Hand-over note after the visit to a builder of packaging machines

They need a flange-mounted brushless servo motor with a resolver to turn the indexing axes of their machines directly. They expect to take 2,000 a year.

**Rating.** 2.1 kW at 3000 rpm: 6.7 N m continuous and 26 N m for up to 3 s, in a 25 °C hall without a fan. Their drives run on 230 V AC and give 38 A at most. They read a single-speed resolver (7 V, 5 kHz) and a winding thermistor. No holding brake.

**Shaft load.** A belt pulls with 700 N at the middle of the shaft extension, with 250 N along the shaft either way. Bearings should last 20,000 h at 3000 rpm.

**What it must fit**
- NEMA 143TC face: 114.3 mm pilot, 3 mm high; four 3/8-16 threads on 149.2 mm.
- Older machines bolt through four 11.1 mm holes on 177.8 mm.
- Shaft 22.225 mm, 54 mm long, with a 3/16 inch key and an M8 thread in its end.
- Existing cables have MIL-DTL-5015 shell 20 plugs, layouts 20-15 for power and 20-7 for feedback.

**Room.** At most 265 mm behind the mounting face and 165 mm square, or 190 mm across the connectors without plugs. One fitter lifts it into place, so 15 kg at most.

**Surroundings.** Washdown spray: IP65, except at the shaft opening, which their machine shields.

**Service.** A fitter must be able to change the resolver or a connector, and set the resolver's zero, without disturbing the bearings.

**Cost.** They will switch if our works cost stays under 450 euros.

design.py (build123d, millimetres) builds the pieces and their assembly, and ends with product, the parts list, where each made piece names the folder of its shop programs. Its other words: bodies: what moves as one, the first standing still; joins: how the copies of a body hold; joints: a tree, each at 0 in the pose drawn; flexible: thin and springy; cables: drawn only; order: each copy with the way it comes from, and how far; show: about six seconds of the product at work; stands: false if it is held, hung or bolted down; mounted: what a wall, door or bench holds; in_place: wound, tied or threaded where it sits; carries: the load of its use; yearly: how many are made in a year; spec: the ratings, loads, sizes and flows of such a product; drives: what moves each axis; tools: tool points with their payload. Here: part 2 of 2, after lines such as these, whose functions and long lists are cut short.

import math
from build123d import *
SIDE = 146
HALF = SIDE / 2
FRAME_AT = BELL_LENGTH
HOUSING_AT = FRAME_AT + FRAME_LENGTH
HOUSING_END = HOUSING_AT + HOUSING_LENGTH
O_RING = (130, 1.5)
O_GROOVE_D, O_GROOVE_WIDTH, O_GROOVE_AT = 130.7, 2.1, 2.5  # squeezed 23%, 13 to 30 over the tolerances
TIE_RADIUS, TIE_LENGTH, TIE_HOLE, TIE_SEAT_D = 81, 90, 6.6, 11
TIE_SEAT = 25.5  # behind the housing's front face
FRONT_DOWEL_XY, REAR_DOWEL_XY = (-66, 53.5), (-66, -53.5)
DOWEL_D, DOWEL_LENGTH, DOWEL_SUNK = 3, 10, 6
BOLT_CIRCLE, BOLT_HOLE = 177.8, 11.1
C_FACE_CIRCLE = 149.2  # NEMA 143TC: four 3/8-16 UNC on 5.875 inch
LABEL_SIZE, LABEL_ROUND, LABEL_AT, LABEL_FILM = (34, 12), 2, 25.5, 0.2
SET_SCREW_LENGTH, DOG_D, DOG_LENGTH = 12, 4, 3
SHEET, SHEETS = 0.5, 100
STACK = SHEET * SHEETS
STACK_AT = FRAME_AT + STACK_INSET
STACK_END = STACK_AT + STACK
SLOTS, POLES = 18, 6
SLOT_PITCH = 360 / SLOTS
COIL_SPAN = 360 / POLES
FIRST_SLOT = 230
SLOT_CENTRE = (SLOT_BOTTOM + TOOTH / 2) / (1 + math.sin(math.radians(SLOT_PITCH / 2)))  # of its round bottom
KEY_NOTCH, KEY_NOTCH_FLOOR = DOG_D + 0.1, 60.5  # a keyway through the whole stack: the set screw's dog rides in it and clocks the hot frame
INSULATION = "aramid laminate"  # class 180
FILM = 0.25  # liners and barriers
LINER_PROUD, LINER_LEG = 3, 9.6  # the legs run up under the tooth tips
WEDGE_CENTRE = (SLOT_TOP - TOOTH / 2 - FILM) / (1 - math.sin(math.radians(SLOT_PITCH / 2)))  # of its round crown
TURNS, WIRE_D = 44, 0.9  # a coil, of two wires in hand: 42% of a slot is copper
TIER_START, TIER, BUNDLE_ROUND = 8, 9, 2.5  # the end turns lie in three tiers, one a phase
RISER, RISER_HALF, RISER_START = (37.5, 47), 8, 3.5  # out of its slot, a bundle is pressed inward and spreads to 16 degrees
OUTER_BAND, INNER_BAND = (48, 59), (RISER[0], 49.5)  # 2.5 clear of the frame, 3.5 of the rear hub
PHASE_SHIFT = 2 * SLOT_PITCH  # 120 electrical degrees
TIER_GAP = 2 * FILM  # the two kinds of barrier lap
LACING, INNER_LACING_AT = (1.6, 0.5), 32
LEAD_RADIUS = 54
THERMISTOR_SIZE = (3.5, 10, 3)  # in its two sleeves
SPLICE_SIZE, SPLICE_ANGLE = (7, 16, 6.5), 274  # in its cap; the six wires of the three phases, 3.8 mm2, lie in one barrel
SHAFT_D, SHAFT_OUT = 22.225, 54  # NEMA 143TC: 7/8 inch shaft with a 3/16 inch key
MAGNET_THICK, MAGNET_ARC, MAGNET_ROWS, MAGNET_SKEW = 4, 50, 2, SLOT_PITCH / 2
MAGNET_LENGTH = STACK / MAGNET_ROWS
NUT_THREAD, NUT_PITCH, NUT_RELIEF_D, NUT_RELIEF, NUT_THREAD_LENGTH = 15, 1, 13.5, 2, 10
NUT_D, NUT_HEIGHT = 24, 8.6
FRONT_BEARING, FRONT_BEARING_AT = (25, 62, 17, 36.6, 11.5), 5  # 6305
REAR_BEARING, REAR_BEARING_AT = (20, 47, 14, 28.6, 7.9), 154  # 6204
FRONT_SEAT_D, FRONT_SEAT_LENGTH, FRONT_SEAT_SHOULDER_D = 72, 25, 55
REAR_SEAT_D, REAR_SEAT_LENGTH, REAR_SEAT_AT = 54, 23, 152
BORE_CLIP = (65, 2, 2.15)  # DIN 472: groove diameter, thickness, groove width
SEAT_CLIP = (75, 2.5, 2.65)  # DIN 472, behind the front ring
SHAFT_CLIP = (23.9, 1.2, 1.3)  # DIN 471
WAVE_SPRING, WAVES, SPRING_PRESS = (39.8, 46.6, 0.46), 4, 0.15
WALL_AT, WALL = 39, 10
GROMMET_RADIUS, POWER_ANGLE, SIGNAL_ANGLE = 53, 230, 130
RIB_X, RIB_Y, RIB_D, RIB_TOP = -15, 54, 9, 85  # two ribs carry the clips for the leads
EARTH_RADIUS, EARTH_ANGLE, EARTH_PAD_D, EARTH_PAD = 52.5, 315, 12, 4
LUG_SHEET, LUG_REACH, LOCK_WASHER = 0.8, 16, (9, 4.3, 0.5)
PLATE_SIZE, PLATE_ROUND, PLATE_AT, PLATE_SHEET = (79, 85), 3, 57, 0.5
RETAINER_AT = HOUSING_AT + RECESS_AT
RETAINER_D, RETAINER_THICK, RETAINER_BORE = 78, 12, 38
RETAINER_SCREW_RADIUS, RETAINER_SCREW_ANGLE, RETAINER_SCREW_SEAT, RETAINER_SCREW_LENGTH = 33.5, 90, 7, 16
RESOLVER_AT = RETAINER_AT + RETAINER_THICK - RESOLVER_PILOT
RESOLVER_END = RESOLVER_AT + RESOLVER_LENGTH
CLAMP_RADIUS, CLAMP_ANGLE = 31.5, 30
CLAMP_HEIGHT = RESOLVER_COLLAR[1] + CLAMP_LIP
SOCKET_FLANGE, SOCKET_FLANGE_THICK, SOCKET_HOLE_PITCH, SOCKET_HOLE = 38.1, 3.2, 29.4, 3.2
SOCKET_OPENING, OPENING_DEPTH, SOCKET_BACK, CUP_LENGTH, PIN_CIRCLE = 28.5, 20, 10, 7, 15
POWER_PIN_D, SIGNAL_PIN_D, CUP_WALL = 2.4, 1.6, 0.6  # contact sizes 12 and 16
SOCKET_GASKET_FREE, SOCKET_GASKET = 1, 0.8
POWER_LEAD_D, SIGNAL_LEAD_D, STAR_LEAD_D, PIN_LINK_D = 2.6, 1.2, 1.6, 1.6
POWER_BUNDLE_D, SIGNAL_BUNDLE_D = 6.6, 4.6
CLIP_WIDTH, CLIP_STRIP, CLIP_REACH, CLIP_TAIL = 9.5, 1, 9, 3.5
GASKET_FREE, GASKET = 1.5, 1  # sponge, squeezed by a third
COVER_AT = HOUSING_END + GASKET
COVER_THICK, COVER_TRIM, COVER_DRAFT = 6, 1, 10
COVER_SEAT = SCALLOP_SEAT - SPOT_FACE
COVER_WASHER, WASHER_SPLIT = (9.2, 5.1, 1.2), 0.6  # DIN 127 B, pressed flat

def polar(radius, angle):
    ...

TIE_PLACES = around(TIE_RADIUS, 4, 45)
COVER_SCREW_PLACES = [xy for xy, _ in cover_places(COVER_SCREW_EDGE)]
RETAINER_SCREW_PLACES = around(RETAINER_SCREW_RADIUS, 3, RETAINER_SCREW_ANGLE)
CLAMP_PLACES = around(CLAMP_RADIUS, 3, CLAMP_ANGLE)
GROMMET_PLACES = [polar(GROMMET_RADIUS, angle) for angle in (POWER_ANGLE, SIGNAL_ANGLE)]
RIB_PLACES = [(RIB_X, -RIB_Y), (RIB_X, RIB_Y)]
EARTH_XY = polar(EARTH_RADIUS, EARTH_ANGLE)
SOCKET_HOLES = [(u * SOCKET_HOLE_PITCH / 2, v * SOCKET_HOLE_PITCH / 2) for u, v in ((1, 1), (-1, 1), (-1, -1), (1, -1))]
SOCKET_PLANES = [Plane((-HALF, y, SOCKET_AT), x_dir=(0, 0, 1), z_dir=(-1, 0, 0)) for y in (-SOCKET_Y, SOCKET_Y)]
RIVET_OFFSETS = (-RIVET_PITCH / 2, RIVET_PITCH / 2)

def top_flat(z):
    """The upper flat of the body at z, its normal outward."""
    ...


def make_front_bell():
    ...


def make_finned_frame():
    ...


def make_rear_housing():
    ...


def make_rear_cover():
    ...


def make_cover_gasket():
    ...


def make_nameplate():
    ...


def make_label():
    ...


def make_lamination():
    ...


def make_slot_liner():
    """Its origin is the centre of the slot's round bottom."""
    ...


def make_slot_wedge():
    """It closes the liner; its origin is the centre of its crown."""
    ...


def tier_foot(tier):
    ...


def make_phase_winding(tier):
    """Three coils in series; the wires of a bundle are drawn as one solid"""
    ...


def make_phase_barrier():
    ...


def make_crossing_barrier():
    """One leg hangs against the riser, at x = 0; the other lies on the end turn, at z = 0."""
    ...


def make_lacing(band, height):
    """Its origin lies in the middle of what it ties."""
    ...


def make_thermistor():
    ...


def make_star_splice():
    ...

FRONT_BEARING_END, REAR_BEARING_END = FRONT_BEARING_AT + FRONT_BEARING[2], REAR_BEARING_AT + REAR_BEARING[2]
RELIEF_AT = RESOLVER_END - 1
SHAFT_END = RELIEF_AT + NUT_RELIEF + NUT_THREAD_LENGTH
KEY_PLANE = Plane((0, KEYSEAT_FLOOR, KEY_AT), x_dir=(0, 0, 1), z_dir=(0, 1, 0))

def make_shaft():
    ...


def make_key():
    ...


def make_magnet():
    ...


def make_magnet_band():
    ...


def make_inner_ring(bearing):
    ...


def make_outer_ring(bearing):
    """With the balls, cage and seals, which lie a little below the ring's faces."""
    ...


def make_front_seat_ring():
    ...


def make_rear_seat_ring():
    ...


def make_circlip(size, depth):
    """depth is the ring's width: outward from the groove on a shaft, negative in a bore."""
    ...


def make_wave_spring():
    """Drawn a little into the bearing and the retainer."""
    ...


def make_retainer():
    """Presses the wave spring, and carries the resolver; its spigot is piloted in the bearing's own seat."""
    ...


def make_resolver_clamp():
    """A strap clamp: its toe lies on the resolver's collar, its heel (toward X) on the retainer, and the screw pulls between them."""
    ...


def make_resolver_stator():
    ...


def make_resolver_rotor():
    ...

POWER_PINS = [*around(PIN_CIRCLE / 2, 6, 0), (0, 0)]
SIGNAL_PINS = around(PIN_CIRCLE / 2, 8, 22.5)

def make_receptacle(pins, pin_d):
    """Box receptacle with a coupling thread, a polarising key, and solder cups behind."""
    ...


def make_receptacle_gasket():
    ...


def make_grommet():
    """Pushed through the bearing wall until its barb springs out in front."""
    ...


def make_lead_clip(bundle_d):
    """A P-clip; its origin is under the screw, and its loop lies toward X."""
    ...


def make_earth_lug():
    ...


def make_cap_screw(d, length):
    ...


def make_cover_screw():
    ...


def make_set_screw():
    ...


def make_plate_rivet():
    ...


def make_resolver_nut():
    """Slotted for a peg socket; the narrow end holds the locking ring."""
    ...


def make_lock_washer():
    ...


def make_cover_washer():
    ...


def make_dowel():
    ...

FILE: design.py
def make_o_ring():
    with BuildPart() as ring:
        Torus(sum(O_RING) / 2, O_RING[1] / 2)
    return ring.part


# ---------------------------------------------------------------- assembly

MOTOR = Location(Plane((0, 0, HALF), x_dir=(0, -1, 0), z_dir=(-1, 0, 0)))


def at(station, xy=(0, 0), angle=0):
    return MOTOR * Pos(*xy, station) * Rot(Z=angle)


SLOT_ANGLES = [FIRST_SLOT + k * SLOT_PITCH for k in range(SLOTS)]
COIL_ANGLES = [FIRST_SLOT + k * 2 * COIL_SPAN for k in range(POLES // 2)]
# Tier, angle and end (-1 front, 1 rear) of each bundle that lies in the outer band
BUNDLES = [(tier, angle + tier * PHASE_SHIFT, end) for tier in (0, 1) for end in (-1, 1) for angle in COIL_ANGLES]
# The same for each place where such a bundle passes the riser of a higher tier: U passes V and W, and V passes W
CROSSINGS = [(tier, angle + turn, end) for tier, angle, end in BUNDLES for turn in (PHASE_SHIFT, SLOT_PITCH)[:2 - tier]]
INNER_BUNDLES = [(2, angle + 2 * PHASE_SHIFT, end) for end in (-1, 1) for angle in COIL_ANGLES]
STACK_MIDDLE = STACK_AT + STACK / 2
TIER_TOPS = [STACK_END + tier_foot(tier) + TIER for tier in range(3)]
WALL_BACK = HOUSING_AT + WALL_AT + WALL
O_RING_OUT = O_GROOVE_AT + O_GROOVE_WIDTH / 2
POWER_SOCKET, SIGNAL_SOCKET = [at(HOUSING_AT) * Location(plane.offset(SOCKET_GASKET)) for plane in SOCKET_PLANES]
NAMEPLATE = MOTOR * Location(top_flat(HOUSING_AT + PLATE_AT))
EARTH_LUG = at(WALL_BACK + EARTH_PAD, EARTH_XY, 200)
THERMISTOR = at(TIER_TOPS[0] + FILM, polar(LEAD_RADIUS, SIGNAL_ANGLE), SIGNAL_ANGLE)
SPLICE = at(TIER_TOPS[1], polar(LEAD_RADIUS, SPLICE_ANGLE), SPLICE_ANGLE)


def on_tier(tier, angle, end, radius, height):
    """A place so high above a tier's foot, with X outward and Z away from the stack."""
    return at(STACK_MIDDLE + end * (STACK / 2 + tier_foot(tier) + height), polar(radius, angle), angle) * Rot(X=90 - 90 * end)


# The leads' courses, as (point, heading): through the grommet, round a service loop that lets the receptacle be drawn out for soldering, and through the clip
ALONG, ACROSS = (0, 0, 1), (-1, 0, 0)
CLIPS_AT = HOUSING_AT + RIB_TOP


def service_loop(grommet, side, bundle_d):
    y, station = side * (RIB_Y - CLIP_REACH), CLIPS_AT + CLIP_STRIP + bundle_d / 2
    return [((*grommet, WALL_BACK - WALL - 2), ALONG), ((*grommet, WALL_BACK + 2), ALONG), ((-21, side * 42.5, 187), (1, side * 0.15, 0)),
            ((-10, side * 44, 187), (1, side * 0.1, 0)), ((2.5, y, 199.5), ALONG), *[((RIB_X + end * CLIP_WIDTH / 2, y, station), ACROSS) for end in (1, -1)]]


POWER_LOOP, SIGNAL_LOOP = service_loop(GROMMET_PLACES[0], -1, POWER_BUNDLE_D), service_loop(GROMMET_PLACES[1], 1, SIGNAL_BUNDLE_D)
RESOLVER_LOOP = [((20, 9, RESOLVER_END), ALONG), ((22, 23, 220), (0, 1, 0)), ((8, 43, 216), (-1, 0.3, -0.3)), *SIGNAL_LOOP[-2:]]

if __name__ == "__main__":
    lamination, liner, wedge, barrier, crossing = make_lamination(), make_slot_liner(), make_slot_wedge(), make_phase_barrier(), make_crossing_barrier()
    lacing, inner_lacing = make_lacing(OUTER_BAND, TIER + TIER_GAP), make_lacing(INNER_BAND, TIER)
    magnet, clamp, grommet, dowel, o_ring = make_magnet(), make_resolver_clamp(), make_grommet(), make_dowel(), make_o_ring()
    tie_bolt, retainer_screw, small_screw = make_cap_screw(6, TIE_LENGTH), make_cap_screw(4, RETAINER_SCREW_LENGTH), make_cap_screw(3, 10)
    clamp_screw, clip_screw = make_cap_screw(3, 12), make_cap_screw(3, 8)
    cover_screw, cover_washer, rivet, socket_gasket = make_cover_screw(), make_cover_washer(), make_plate_rivet(), make_receptacle_gasket()

    assembly = Compound(children=[
        at(0) * make_front_bell(),  # Front bell-1
        at(FRAME_AT) * make_finned_frame(),  # Finned frame-1
        at(HOUSING_AT) * make_rear_housing(),  # Rear housing-1
        at(COVER_AT) * make_rear_cover(),  # Rear cover-1
        at(HOUSING_END - (GASKET_FREE - GASKET) / 2) * make_cover_gasket(),  # Cover gasket-1
        *[at(COVER_AT + COVER_SEAT, xy, 45) * cover_washer for xy in COVER_SCREW_PLACES],  # Cover washer
        *[at(COVER_AT + COVER_SEAT + COVER_WASHER[2], xy) * cover_screw for xy in COVER_SCREW_PLACES],  # Cover screw
        NAMEPLATE * make_nameplate(),  # Nameplate-1
        *[NAMEPLATE * Pos(0, offset, PLATE_SHEET) * rivet for offset in RIVET_OFFSETS],  # Plate rivet
        MOTOR * Location(top_flat(LABEL_AT)) * make_label(),  # Label-1
        *[at(HOUSING_AT + TIE_SEAT, xy) * tie_bolt for xy in TIE_PLACES],  # Tie bolt
        at(FRAME_AT + DOWEL_SUNK - DOWEL_LENGTH, FRONT_DOWEL_XY) * dowel,  # Dowel-1
        at(HOUSING_AT - DOWEL_SUNK, REAR_DOWEL_XY) * dowel,  # Dowel-2
        *[at(station) * o_ring for station in (FRAME_AT - O_RING_OUT, HOUSING_AT + O_RING_OUT)],  # O-ring
        MOTOR * Location(top_flat(STACK_MIDDLE).offset(KEY_NOTCH_FLOOR + SET_SCREW_LENGTH - HALF)) * make_set_screw(),  # Set screw-1
        *[at(STACK_AT + k * SHEET) * lamination for k in range(SHEETS)],  # Lamination
        *[at(STACK_AT - LINER_PROUD, polar(SLOT_CENTRE, angle), angle) * liner for angle in SLOT_ANGLES],  # Slot liner
        *[at(STACK_AT - LINER_PROUD, polar(WEDGE_CENTRE, angle), angle) * wedge for angle in SLOT_ANGLES],  # Slot wedge
        at(STACK_AT, angle=FIRST_SLOT + 3 * PHASE_SHIFT) * make_phase_winding(0),  # Winding U-1
        at(STACK_AT, angle=FIRST_SLOT + PHASE_SHIFT) * make_phase_winding(1),  # Winding V-1
        at(STACK_AT, angle=FIRST_SLOT + 2 * PHASE_SHIFT) * make_phase_winding(2),  # Winding W-1
        *[on_tier(*place, RISER[1], TIER) * crossing for place in CROSSINGS],  # Crossing barrier
        *[at(STACK_MIDDLE + end * (STACK / 2 + tier_foot(tier + 1) - FILM / 2) - FILM / 2, angle=angle + COIL_SPAN) * barrier for tier, angle, end in BUNDLES],  # Phase barrier
        *[on_tier(tier, angle + COIL_SPAN / 2, end, sum(OUTER_BAND) / 2, (TIER + TIER_GAP) / 2) * lacing for tier, angle, end in BUNDLES],  # Lacing
        *[on_tier(tier, angle + INNER_LACING_AT, end, sum(INNER_BAND) / 2, TIER / 2) * inner_lacing for tier, angle, end in INNER_BUNDLES],  # Inner lacing
        THERMISTOR * make_thermistor(),  # Thermistor-1
        SPLICE * make_star_splice(),  # Star splice-1
        at(0) * make_shaft(),  # Shaft-1
        MOTOR * Location(KEY_PLANE) * make_key(),  # Key-1
        *[at(STACK_AT + row * MAGNET_LENGTH, angle=pole * COIL_SPAN + row * MAGNET_SKEW) * magnet for row in range(MAGNET_ROWS) for pole in range(POLES)],  # Magnet
        at(STACK_AT) * make_magnet_band(),  # Magnet band-1
        at(0) * make_front_seat_ring(),  # Front seat ring-1
        at(FRONT_SEAT_LENGTH) * make_circlip(SEAT_CLIP, -6),  # Seat circlip-1
        at(FRONT_BEARING_AT) * make_inner_ring(FRONT_BEARING),  # Front bearing inner-1
        at(FRONT_BEARING_AT) * make_outer_ring(FRONT_BEARING),  # Front bearing outer-1
        at(FRONT_BEARING_AT - BORE_CLIP[1]) * make_circlip(BORE_CLIP, -5),  # Bore circlip-1
        at(FRONT_BEARING_AT - SHAFT_CLIP[1]) * make_circlip(SHAFT_CLIP, 3),  # Shaft circlip-1
        at(REAR_SEAT_AT) * make_rear_seat_ring(),  # Rear seat ring-1
        at(REAR_BEARING_AT) * make_inner_ring(REAR_BEARING),  # Rear bearing inner-1
        at(REAR_BEARING_AT) * make_outer_ring(REAR_BEARING),  # Rear bearing outer-1
        at(REAR_BEARING_END - SPRING_PRESS) * make_wave_spring(),  # Wave spring-1
        at(RETAINER_AT) * make_retainer(),  # Retainer-1
        *[at(RETAINER_AT + RETAINER_SCREW_SEAT, xy) * retainer_screw for xy in RETAINER_SCREW_PLACES],  # Retainer screw
        at(RESOLVER_AT) * make_resolver_stator(),  # Resolver stator-1
        at(RESOLVER_AT) * make_resolver_rotor(),  # Resolver rotor-1
        at(RESOLVER_END) * make_resolver_nut(),  # Resolver nut-1
        *[at(RETAINER_AT + RETAINER_THICK, xy, CLAMP_ANGLE + k * 120) * clamp for k, xy in enumerate(CLAMP_PLACES)],  # Resolver clamp
        *[at(RETAINER_AT + RETAINER_THICK + CLAMP_HEIGHT, xy) * clamp_screw for xy in CLAMP_PLACES],  # Clamp screw
        *[at(WALL_BACK, xy) * grommet for xy in GROMMET_PLACES],  # Grommet
        at(CLIPS_AT, RIB_PLACES[0], 90) * make_lead_clip(POWER_BUNDLE_D),  # Power lead clip-1
        at(CLIPS_AT, RIB_PLACES[1], -90) * make_lead_clip(SIGNAL_BUNDLE_D),  # Signal lead clip-1
        *[at(CLIPS_AT + 2 * CLIP_STRIP, xy) * clip_screw for xy in RIB_PLACES],  # Clip screw
        EARTH_LUG * make_earth_lug(),  # Earth lug-1
        EARTH_LUG * Pos(Z=LUG_SHEET) * make_lock_washer(),  # Lock washer-1
        EARTH_LUG * Pos(Z=LUG_SHEET + LOCK_WASHER[2]) * make_cap_screw(4, 8),  # Earth screw-1
        POWER_SOCKET * make_receptacle(POWER_PINS, POWER_PIN_D),  # Power receptacle-1
        SIGNAL_SOCKET * make_receptacle(SIGNAL_PINS, SIGNAL_PIN_D),  # Feedback receptacle-1
        *[socket * Pos(Z=-(SOCKET_GASKET + SOCKET_GASKET_FREE) / 2) * socket_gasket for socket in (POWER_SOCKET, SIGNAL_SOCKET)],  # Receptacle gasket
        *[socket * Pos(*xy, SOCKET_FLANGE_THICK) * small_screw for socket in (POWER_SOCKET, SIGNAL_SOCKET) for xy in SOCKET_HOLES],  # Receptacle screw
    ])


# ---------------------------------------------------------------- product

FORWARD, REARWARD, UP, FAR_SIDE = [1, 0, 0], [-1, 0, 0], [0, 0, 1], [0, 1, 0]


def copies(name, count, first=1):
    return [f"{name}-{k}" for k in range(first, first + count)]


def outward(angle):
    return [round(v, 4) for v in (at(0, angle=angle) * Pos(X=1)).position - MOTOR.position]


def passing(point, heading, place=MOTOR):
    """A cable's point and direction, given in the coordinates of place."""
    start, ahead = (place * Pos(point)).position, (place * Pos(Vector(point) + Vector(heading).normalized())).position
    return ["frame", [round(v, 2) for v in start], [round(v, 3) for v in ahead - start]]


def in_bundle(course, pin, spread):
    """One lead's points along a course. In the clip it lies spread from the bundle's middle, toward its pin, and it keeps that place."""
    points, offset, ahead = [], Vector(0, pin[1], pin[0]).normalized() * spread, Vector(ACROSS)
    for point, heading in reversed(course):
        bend = ahead.cross(Vector(heading))
        if bend.length > 1e-6:
            offset = offset.rotate(Axis((0, 0, 0), bend), ahead.get_angle(Vector(heading)))
        ahead = Vector(heading)
        points.insert(0, passing(Vector(point) + offset, heading))
    return points


def solder_cup(socket, pin):
    return passing((*pin, -SOCKET_BACK - CUP_LENGTH), ALONG, socket)


def power_lead(colour, start, course, way, pin):
    """way is the lead's place in the bundle, in degrees."""
    return wire(POWER_LEAD_D, colour, *start, *in_bundle(course, polar(1, way), (POWER_BUNDLE_D - POWER_LEAD_D) / 2), solder_cup(POWER_SOCKET, POWER_PINS[pin]))


def pin_link(first, second):
    """A sleeved link between two neighbouring solder cups of the power receptacle."""
    start, end = [Vector(*POWER_PINS[pin], -SOCKET_BACK - CUP_LENGTH / 2) for pin in (first, second)]
    to_wall = (end - start).normalized() * (POWER_PIN_D / 2 + CUP_WALL)
    return wire(PIN_LINK_D, "grey", passing(start + to_wall, to_wall, POWER_SOCKET), passing(end - to_wall, to_wall, POWER_SOCKET))


def signal_lead(colour, start, course, pin):
    return wire(SIGNAL_LEAD_D, colour, *start, *in_bundle(course, SIGNAL_PINS[pin], (SIGNAL_BUNDLE_D - SIGNAL_LEAD_D) / 2), solder_cup(SIGNAL_SOCKET, SIGNAL_PINS[pin]))


def on_end_turns(radius, angle, station, outward=0, onward=0, rearward=0):
    return passing((*polar(radius, angle), station), Vector(outward, onward, rearward).rotate(Axis.Z, angle))


def into_splice(way):
    """All three phases enter the one open end; way is the place of each round its middle, in degrees."""
    across, up = polar(STAR_LEAD_D * 0.6, way)
    return passing((across, SPLICE_SIZE[1] / 2, SPLICE_SIZE[2] / 2 + up), (0, -1, 0), SPLICE)


def wire(d, colour, *points):
    return {"d": d, "finish": f"{colour} plastic", "through": list(points)}


def put(names, way, travel):
    return {"put": [names] if isinstance(names, str) else names, "from": way, "travel": travel}


def wind(tier):
    """A phase's coils are wound on formers, drawn in through the slots' mouths together with their wedges, and pressed"""
    return [put(WEDGES[-tier % 3::3], REARWARD, 90), {"put": [WINDINGS[tier]], "in_place": "wound"}]


def insulate(tier):
    """The barriers on one tier, at both ends."""
    return [put([name for name, place in zip(names, places) if (place[0], place[2]) == (tier, end)], way, 15)
            for end, way in ((-1, FORWARD), (1, REARWARD)) for names, places in ((CROSSING_BARRIERS, CROSSINGS), (BARRIERS, BUNDLES))]


LAMINATIONS, LINERS, WEDGES = copies("Lamination", SHEETS), copies("Slot liner", SLOTS), copies("Slot wedge", SLOTS)
MAGNETS, BARRIERS, LACINGS = copies("Magnet", POLES * MAGNET_ROWS), copies("Phase barrier", len(BUNDLES)), copies("Lacing", len(BUNDLES))
CROSSING_BARRIERS, INNER_LACINGS = copies("Crossing barrier", len(CROSSINGS)), copies("Inner lacing", len(INNER_BUNDLES))
UNDER_THERMISTOR = CROSSING_BARRIERS[[(tier, angle % 360, end) for tier, angle, end in CROSSINGS].index((0, SIGNAL_ANGLE, 1))]
WINDINGS = ["Winding U-1", "Winding V-1", "Winding W-1"]
MAGNET_WIRE = f"enamelled copper magnet wire 2 x {WIRE_D} mm, class 200, 3 x {TURNS} turns, varnished"
RESOLVER = "frameless size 21 transmitter resolver, single speed, 7 V 5 kHz, ratio 0.5, 155 C"
DRIVE_END_BEARING = "deep groove ball bearing 6305-2RS C3, 25 x 62 x 17"
LOCKED = "with locking patch"
CORD = {"bought": "polyester lacing cord 1.6 x 0.5, class F", "material": "fabric", "finish": "#e6dcc0 plastic", "grams": 0.1}  # a braided cord

product = {
    "name": "Brushless servo motor with resolver, 2.1 kW at 3000 rpm",
    "yearly": 2000,
    "pieces": {
        # Bell and housing are heat treated to T6 before they are machined
        "Front bell": {"folder": "front_bell", "material": "aluminium A356", "finish": "#26262a paint"},
        "Finned frame": {"folder": "finned_frame", "material": "aluminium 6063-T6", "finish": "#26262a paint"},
        "Rear housing": {"folder": "rear_housing", "material": "aluminium A356", "finish": "#26262a paint"},
        "Rear cover": {"folder": "rear_cover", "material": "aluminium A380", "finish": "#26262a paint"},
        "Cover gasket": {"folder": "cover_gasket", "material": "foam", "finish": "black rubber"},  # closed-cell silicone sponge, 200 C
        "Nameplate": {"folder": "nameplate", "material": "aluminium 5052-H32", "finish": "aluminium"},
        "Label": {"folder": "label", "material": "PET", "finish": "white plastic"},
        "Lamination": {"folder": "lamination", "material": "electrical steel M400-50A", "finish": "steel"},
        "Slot liner": {"folder": "slot_liner", "material": INSULATION, "finish": "white plastic"},
        "Slot wedge": {"folder": "slot_wedge", "material": INSULATION, "finish": "#d9c9a0 plastic"},
        "Phase barrier": {"folder": "phase_barrier", "material": INSULATION, "finish": "white plastic"},
        "Crossing barrier": {"folder": "crossing_barrier", "material": INSULATION, "finish": "white plastic"},
        "Shaft": {"folder": "shaft", "material": "steel C45", "finish": "steel",
                  "threads": [{"male": True, "d": NUT_THREAD, "pitch": NUT_PITCH, "from": [0, 0, SHAFT_END], "to": [0, 0, RELIEF_AT + NUT_RELIEF]}]},
        "Magnet band": {"folder": "magnet_band", "material": "stainless steel 304", "finish": "stainless steel"},
        "Front seat ring": {"folder": "front_seat_ring", "material": "steel C45", "finish": "steel"},
        "Rear seat ring": {"folder": "rear_seat_ring", "material": "steel C45", "finish": "steel"},
        "Retainer": {"folder": "retainer", "material": "aluminium 6061-T6", "finish": "aluminium"},
        "Resolver clamp": {"folder": "resolver_clamp", "material": "stainless steel 303", "finish": "stainless steel"},
        # Only the wire is bought: the maker winds the three phases
        "Winding U": {"bought": MAGNET_WIRE, "material": "copper", "finish": "copper", "grams": 435},
        "Winding V": {"bought": MAGNET_WIRE, "material": "copper", "finish": "copper", "grams": 490},
        "Winding W": {"bought": MAGNET_WIRE, "material": "copper", "finish": "copper", "grams": 475},
        "Lacing": CORD,
        "Inner lacing": CORD,
        "Thermistor": {"bought": "NTC winding thermistor 100 kohm, 200 C, in two PTFE sleeves with double-insulated leads, reinforced insulation to IEC 61800-5-1, tested at 4 kV",
                       "finish": "#b03020 plastic", "grams": 0.5},
        "Star splice": {"bought": "parallel splice 4 mm2 for magnet wire, hot-crimped through the enamel, in a closed glass-silicone cap, 600 V, 180 C", "finish": "white plastic", "grams": 1.5},
        "Magnet": {"bought": "samarium-cobalt arc magnet Sm2Co17, R29.5 x 4 x 25, 50 degrees, 300 C", "finish": "#55585c paint", "grams": 23},
        "Key": {"bought": "parallel key ANSI B17.1, 3/16 x 3/16 x 1-3/8, round ends", "material": "steel C45", "finish": "steel", "grams": 6},
        # Both bearings are 2RS C3 with FKM seals and 150 C grease; balls, cage and seals are drawn with the outer ring
        "Front bearing inner": {"bought": DRIVE_END_BEARING, "material": "bearing steel 100Cr6", "finish": "steel", "grams": 62},
        "Front bearing outer": {"bought": DRIVE_END_BEARING, "material": "bearing steel 100Cr6", "finish": "steel", "grams": 170},
        "Rear bearing inner": {"bought": "BEARING 6204", "grams": 32},
        "Rear bearing outer": {"bought": "BEARING 6204", "grams": 74},
        "Bore circlip": {"bought": "circlip DIN 472 62 x 2", "material": "spring steel", "finish": "blackened steel", "grams": 12, "flexible": True},
        "Seat circlip": {"bought": "circlip DIN 472 72 x 2.5", "material": "spring steel", "finish": "blackened steel", "grams": 19, "flexible": True},
        "Shaft circlip": {"bought": "circlip DIN 471 25 x 1.2", "material": "spring steel", "finish": "blackened steel", "grams": 2, "flexible": True},
        "Wave spring": {"bought": "wave spring for a 47 mm bearing, 46.6 x 39.8 x 0.46, four waves, 3.8 free, 68 N/mm", "material": "spring steel", "finish": "blackened steel", "grams": 2, "flexible": True},
        "Resolver stator": {"bought": RESOLVER, "finish": "stainless steel", "grams": 190},
        "Resolver rotor": {"bought": RESOLVER, "finish": "steel", "grams": 95},
        "Resolver nut": {"bought": "self-locking shaft nut GUK M15x1", "material": "steel C45", "finish": "zinc steel", "grams": 14,
                         "threads": [{"male": False, "d": NUT_THREAD, "pitch": NUT_PITCH, "from": [0, 0, 0], "to": [0, 0, NUT_HEIGHT]}]},
        "Power receptacle": {"bought": "box receptacle MS3102E20-15P, 7 pins of 23 A, 500 V", "material": "aluminium 6061-T6", "finish": "#4b4f3a paint", "grams": 48},
        "Feedback receptacle": {"bought": "box receptacle MS3102E20-7P, 8 pins, 13 A", "material": "aluminium 6061-T6", "finish": "#4b4f3a paint", "grams": 42},
        "Receptacle gasket": {"bought": "flange gasket for shell 20, NBR 1 mm", "material": "rubber NBR", "finish": "black rubber", "grams": 1},
        "Grommet": {"bought": "silicone grommet, bore 8, for a 12 hole in a 10 wall, 200 C", "material": "silicone", "finish": "black rubber", "grams": 1.3},
        "Power lead clip": {"bought": "P-clip for a 1/4 inch bundle, 9.5 wide, heat-stabilised polyamide 66, 125 C", "finish": "black plastic", "grams": 0.5},
        "Signal lead clip": {"bought": "P-clip for a 3/16 inch bundle, 9.5 wide, heat-stabilised polyamide 66, 125 C", "finish": "black plastic", "grams": 0.4},
        "Earth lug": {"bought": "ring terminal M4, 2.5 mm2, tinned copper", "material": "copper", "finish": "tin", "grams": 1},
        "Lock washer": {"bought": "DIN137 M4"},
        "O-ring": {"bought": "ORING 130x1.5", "material": "rubber FKM"},
        "Tie bolt": {"bought": f"ISO4762 M6x90 {LOCKED}"},
        "Dowel": {"bought": "ISO2338 3x10"},
        "Set screw": {"bought": "dog point set screw ISO 4028 M6 x 12, with a locking and sealing coat for 180 C all round", "material": "alloy steel 42CrMo4", "finish": "blackened steel", "grams": 1.8,
                      "threads": [{"male": True, "d": 6, "pitch": 1, "from": [0, 0, 0], "to": [0, 0, DOG_LENGTH - SET_SCREW_LENGTH]}]},
        "Cover screw": {"bought": "ISO7380 M5x12", "finish": "blackened steel"},
        "Cover washer": {"bought": "split lock washer DIN 127 B M5, captive on its screw", "material": "spring steel", "finish": "blackened steel", "grams": 0.4},
        "Retainer screw": {"bought": f"ISO4762 M4x16 {LOCKED}"},
        "Clamp screw": {"bought": f"ISO4762 M3x12 {LOCKED}"},
        "Clip screw": {"bought": f"ISO4762 M3x8 {LOCKED}"},
        "Earth screw": {"bought": "ISO4762 M4x8"},
        "Receptacle screw": {"bought": f"ISO4762 M3x10 {LOCKED}"},
        "Plate rivet": {"bought": "grooved drive rivet ISO 8746 2.5 x 5", "material": "stainless steel 304", "finish": "stainless steel", "grams": 0.3},
    },
    "bodies": {
        "frame": ["Front bell-1"],
        "rotor": ["Shaft-1", "Key-1", *MAGNETS, "Magnet band-1", "Front bearing inner-1", "Rear bearing inner-1", "Shaft circlip-1", "Resolver rotor-1", "Resolver nut-1"],
    },

    "joins": [
        *[[a, b, "weld"] for a, b in zip(LAMINATIONS, LAMINATIONS[1:])],  # three seams along the notches
        # The stack and both seat rings are not pressed but shrunk in, with the aluminium hot
        *[[sheet, "Finned frame-1", "press"] for sheet in LAMINATIONS],
        *[[liner, WINDINGS[-k % 3], "glue"] for k, liner in enumerate(LINERS)],
        *[[liner, LAMINATIONS[SHEETS // 2], "glue"] for liner in LINERS],
        *[[wedge, WINDINGS[-k % 3], "glue"] for k, wedge in enumerate(WEDGES)],
        *[[wedge, liner, "glue"] for wedge, liner in zip(WEDGES, LINERS)],
        *[[barrier, WINDINGS[tier], "glue"] for barrier, (tier, _, _) in zip(CROSSING_BARRIERS, CROSSINGS)],
        *[[barrier, WINDINGS[tier + 1], "glue"] for barrier, (tier, _, _) in zip(BARRIERS, BUNDLES)],
        *[[lacing, WINDINGS[tier], "tie"] for lacing, (tier, _, _) in zip(LACINGS + INNER_LACINGS, BUNDLES + INNER_BUNDLES)],
        ["Thermistor-1", UNDER_THERMISTOR, "glue"],  # on the film that covers winding U there
        ["Star splice-1", "Winding V-1", "glue"],
        *[[magnet, "Shaft-1", "glue"] for magnet in MAGNETS],  # epoxy for 180 C
        *[["Magnet band-1", magnet, "glue"] for magnet in MAGNETS],
        ["Key-1", "Shaft-1", "press"],  # a light drive fit in a closed keyseat; in use the driven hub shuts it in
        ["Front bearing inner-1", "Shaft-1", "press"],
        ["Rear bearing inner-1", "Shaft-1", "press"],
        ["Shaft circlip-1", "Shaft-1", "snap"],
        ["Bore circlip-1", "Front seat ring-1", "snap"],
        ["Seat circlip-1", "Front bell-1", "snap"],
        ["Front seat ring-1", "Front bell-1", "press"],
        ["Rear seat ring-1", "Rear housing-1", "press"],
        *[[dowel, "Finned frame-1", "press"] for dowel in copies("Dowel", 2)],  # m6 in H7, a light drive fit; the blind socket shuts it in
        *[[grommet, "Rear housing-1", "snap"] for grommet in copies("Grommet", 2)],
        *[[rivet, "Rear housing-1", "press"] for rivet in copies("Plate rivet", 2)],
        ["Label-1", "Front bell-1", "glue"],
    ],
    "joints": [{"name": "shaft", "type": "hinge", "on": "frame", "moves": "rotor", "at": [0, 0, HALF], "axis": FORWARD}],
    # 0.8 N m per ampere, 147 V between lines at 3000 rpm, 1.1 ohm between lines, direct drive.
    # 6.7 N m takes 8.7 A and warms the winding to about 145 C on its mounting plate; 26 N m takes 38 A, for 3 s at most.
    # All three windings and all twelve magnets make the torque; one of each is named
    "drives": [{"joint": "shaft", "by": ["Winding U-1", "Magnet-1"], "rated": 6.7, "peak": 26, "speed": 18000, "brake": False}],
    "tools": [{"on": "Shaft-1", "at": [SHAFT_OUT / 2, 0, HALF], "payload_kg": 70}],  # a motor has no payload: this is its radial load of 700 N
    "carries": [{"on": ["Shaft-1"], "newtons": 700}],
    "stands": False,
    "mounted": ["Front bell-1"],
    # Power: from the drive in its cabinet, three phases at up to 230 V AC (320 V bus), 8.7 A rated and 38 A for 3 s, each on two linked pins of the power
    #   receptacle (46 A) and a 2 mm2 silicone lead to windings U, V and W, whose other ends meet in the star splice. The middle pin earths the housing
    #   (green and yellow); frame and bell follow through their bare joint faces, the receptacles through their screws, and the cover through
    #   six screws whose lock washers bite into bare spot faces.
    # Resolver: 7 V 5 kHz, 50 mA from the drive on one pair of the feedback receptacle; sine and cosine return on two more.
    # Thermistor: the last pair, to the drive's overtemperature input, 5 V 1 mA.
    # Fuses, current limit, stop button and torque removal are the drive's; there is no brake and no fan.
    # The solder cups are sleeved and the signal pairs twisted
    "cables": [  # the three short brown ones are the windings' own sleeved ends
        power_lead("red", [on_end_turns(LEAD_RADIUS, 232, TIER_TOPS[0], rearward=1)], POWER_LOOP, 270, 5),
        power_lead("white", [on_end_turns(LEAD_RADIUS, 218, TIER_TOPS[1] - TIER / 2, onward=1, rearward=0.5)], POWER_LOOP, 180, 3),
        power_lead("black", [on_end_turns(INNER_BAND[1], 228, TIER_TOPS[2] - TIER + 2, outward=0.5, rearward=1)], POWER_LOOP, 90, 2),
        power_lead("green", [passing((LUG_REACH, 0, 2.3), (1, 0, 0), EARTH_LUG), passing((11, -48, 190), (0, -0.1, 1)), passing((16, -50, 206), (0.1, 0, 1)), passing((5, -48, 217), (-1, 0.25, -0.1))], POWER_LOOP[-2:], 0, 6),
        *[pin_link(*pins) for pins in ((5, 0), (3, 4), (2, 1))],
        wire(STAR_LEAD_D, "#b5651d", on_end_turns(LEAD_RADIUS - 1, 353, TIER_TOPS[0], rearward=1), on_end_turns(LEAD_RADIUS, 339, TIER_TOPS[1] + 4, onward=-1),
             on_end_turns(LEAD_RADIUS, 305, TIER_TOPS[1] + 5, onward=-1), into_splice(90)),
        wire(STAR_LEAD_D, "#b5651d", on_end_turns(LEAD_RADIUS + 2, 294, TIER_TOPS[1], onward=-1, rearward=0.5), into_splice(330)),
        wire(STAR_LEAD_D, "#b5651d", on_end_turns(INNER_BAND[1], 306, TIER_TOPS[2] - TIER / 2, outward=0.5, onward=-1), into_splice(210)),
        *[signal_lead("yellow", [passing((0, side * 1.5, THERMISTOR_SIZE[2]), ALONG, THERMISTOR)], SIGNAL_LOOP, pin) for side, pin in ((-1, 3), (1, 4))],
        *[signal_lead(colour, [], RESOLVER_LOOP, pin) for colour, pin in zip(("red", "white", "black", "orange", "yellow", "blue"), (2, 1, 0, 7, 6, 5))],
    ],
    "order": [
        {"group": "finned frame", "steps": [
            {"put": ["Finned frame-1"]},
            put("Set screw-1", UP, 15),  # left a quarter turn slack until the frame has cooled on the stator
        ]},
        {"group": "stator", "steps": [
            {"put": [LAMINATIONS[0]]},
            *[put(sheet, REARWARD, 5) for sheet in LAMINATIONS[1:]],
            put(LINERS, REARWARD, 60),
            *wind(0), *insulate(0), *wind(1), *insulate(1), *wind(2),
            put(["Thermistor-1", "Star splice-1"], REARWARD, 25),
            {"put": LACINGS + INNER_LACINGS, "in_place": "tied"},
            put("@finned frame", FORWARD, 100),  # hot, the dog in the keyway; then both registers are finished from the stator's bore
            put("Dowel-1", FORWARD, 35),
            put("Dowel-2", REARWARD, 35),
            put("O-ring-1", FORWARD, 30),
            put("O-ring-2", REARWARD, 30),
        ]},
        {"group": "rotor", "steps": [
            {"put": ["Shaft-1"]},
            # The magnets are set and cured in a comb fixture, clocked on the keyseat, which gives their pitch and skew
            *[put(magnet, outward(k % POLES * COIL_SPAN + k // POLES * MAGNET_SKEW), 10) for k, magnet in enumerate(MAGNETS)],
            put("Magnet band-1", REARWARD, 150),  # then the poles are magnetised, north and south in turn, and the rotor is balanced by drilling its core
            put(["Rear bearing inner-1", "Rear bearing outer-1"], REARWARD, 70),
        ]},
        {"group": "housing", "steps": [
            {"put": ["Rear housing-1"]},
            put("Rear seat ring-1", REARWARD, 80),  # then bored to size, true to the housing's register
            put(copies("Grommet", 2), REARWARD, 75),
        ]},
        {"put": ["Front bell-1"]},
        put("Front seat ring-1", REARWARD, 70),  # then bored to size in one chucking with the pilot
        put("Seat circlip-1", REARWARD, 50),
        put(["Front bearing inner-1", "Front bearing outer-1"], FORWARD, 30),
        put("Bore circlip-1", FORWARD, 15),
        put("@rotor", REARWARD, 125),  # a tube backs up the front bearing's inner ring
        put("Shaft circlip-1", FORWARD, 65),
        put("@stator", REARWARD, 190),  # in a guide, against the magnets' pull
        put("@housing", REARWARD, 100),  # the stator's leads are drawn through the grommets as it goes on
        put(copies("Tie bolt", 4), REARWARD, 175),
        put("Wave spring-1", REARWARD, 65),
        put("Retainer-1", REARWARD, 60),
        put(copies("Retainer screw", 3), REARWARD, 65),
        put(["Resolver stator-1", "Resolver rotor-1"], REARWARD, 50),
        put("Resolver nut-1", REARWARD, 25),
        put(copies("Resolver clamp", 3), REARWARD, 40),
        put(copies("Clamp screw", 3), REARWARD, 50),  # tightened once the resolver is turned to the electrical zero
        put("Earth lug-1", REARWARD, 55),
        put("Lock washer-1", REARWARD, 55),
        put("Earth screw-1", REARWARD, 65),
        put(copies("Receptacle gasket", 2), FAR_SIDE, 10),
        put(["Power receptacle-1", "Feedback receptacle-1"], FAR_SIDE, 25),  # soldered to the leads outside their openings; the drive's keyed plugs go on these
        put(copies("Receptacle screw", 8), FAR_SIDE, 30),
        put(["Power lead clip-1", "Signal lead clip-1"], REARWARD, 25),  # opened round the leads
        put(copies("Clip screw", 2), REARWARD, 30),
        put("Cover gasket-1", REARWARD, 10),
        put("Rear cover-1", REARWARD, 15),
        put(copies("Cover washer", 6), REARWARD, 10),  # each comes on its screw
        put(copies("Cover screw", 6), REARWARD, 25),
        put("Nameplate-1", UP, 10),
        put(copies("Plate rivet", 2), UP, 10),
        put("Label-1", UP, 10),
        put("Key-1", UP, 70),
    ],
    "show": [
        {"move": {"shaft": 90}, "seconds": 0.6},
        {"move": {"shaft": 180}, "seconds": 0.6},
        {"move": {"shaft": 360}, "seconds": 0.8},
        {"move": {"shaft": 1440}, "seconds": 2, "steady": True},
        {"move": {"shaft": 0}, "seconds": 2},
    ],
    "spec": {
        "size": [COVER_AT + COVER_THICK + SHAFT_OUT, None, SIDE],
        "grams": 13000,
        "volts": 230,
        "watts": 2100,
        "ip": 65,
        "mates": [["Front bell-1", f"PCD {BOLT_CIRCLE}"], ["Front bell-1", f"PCD {C_FACE_CIRCLE}"]],
        "loads": [{"joint": "shaft", "newton_metres": 26}, {"on": "Shaft-1", "newtons": 250, "way": REARWARD, "at": [SHAFT_OUT, 0, HALF]}],
    },
}
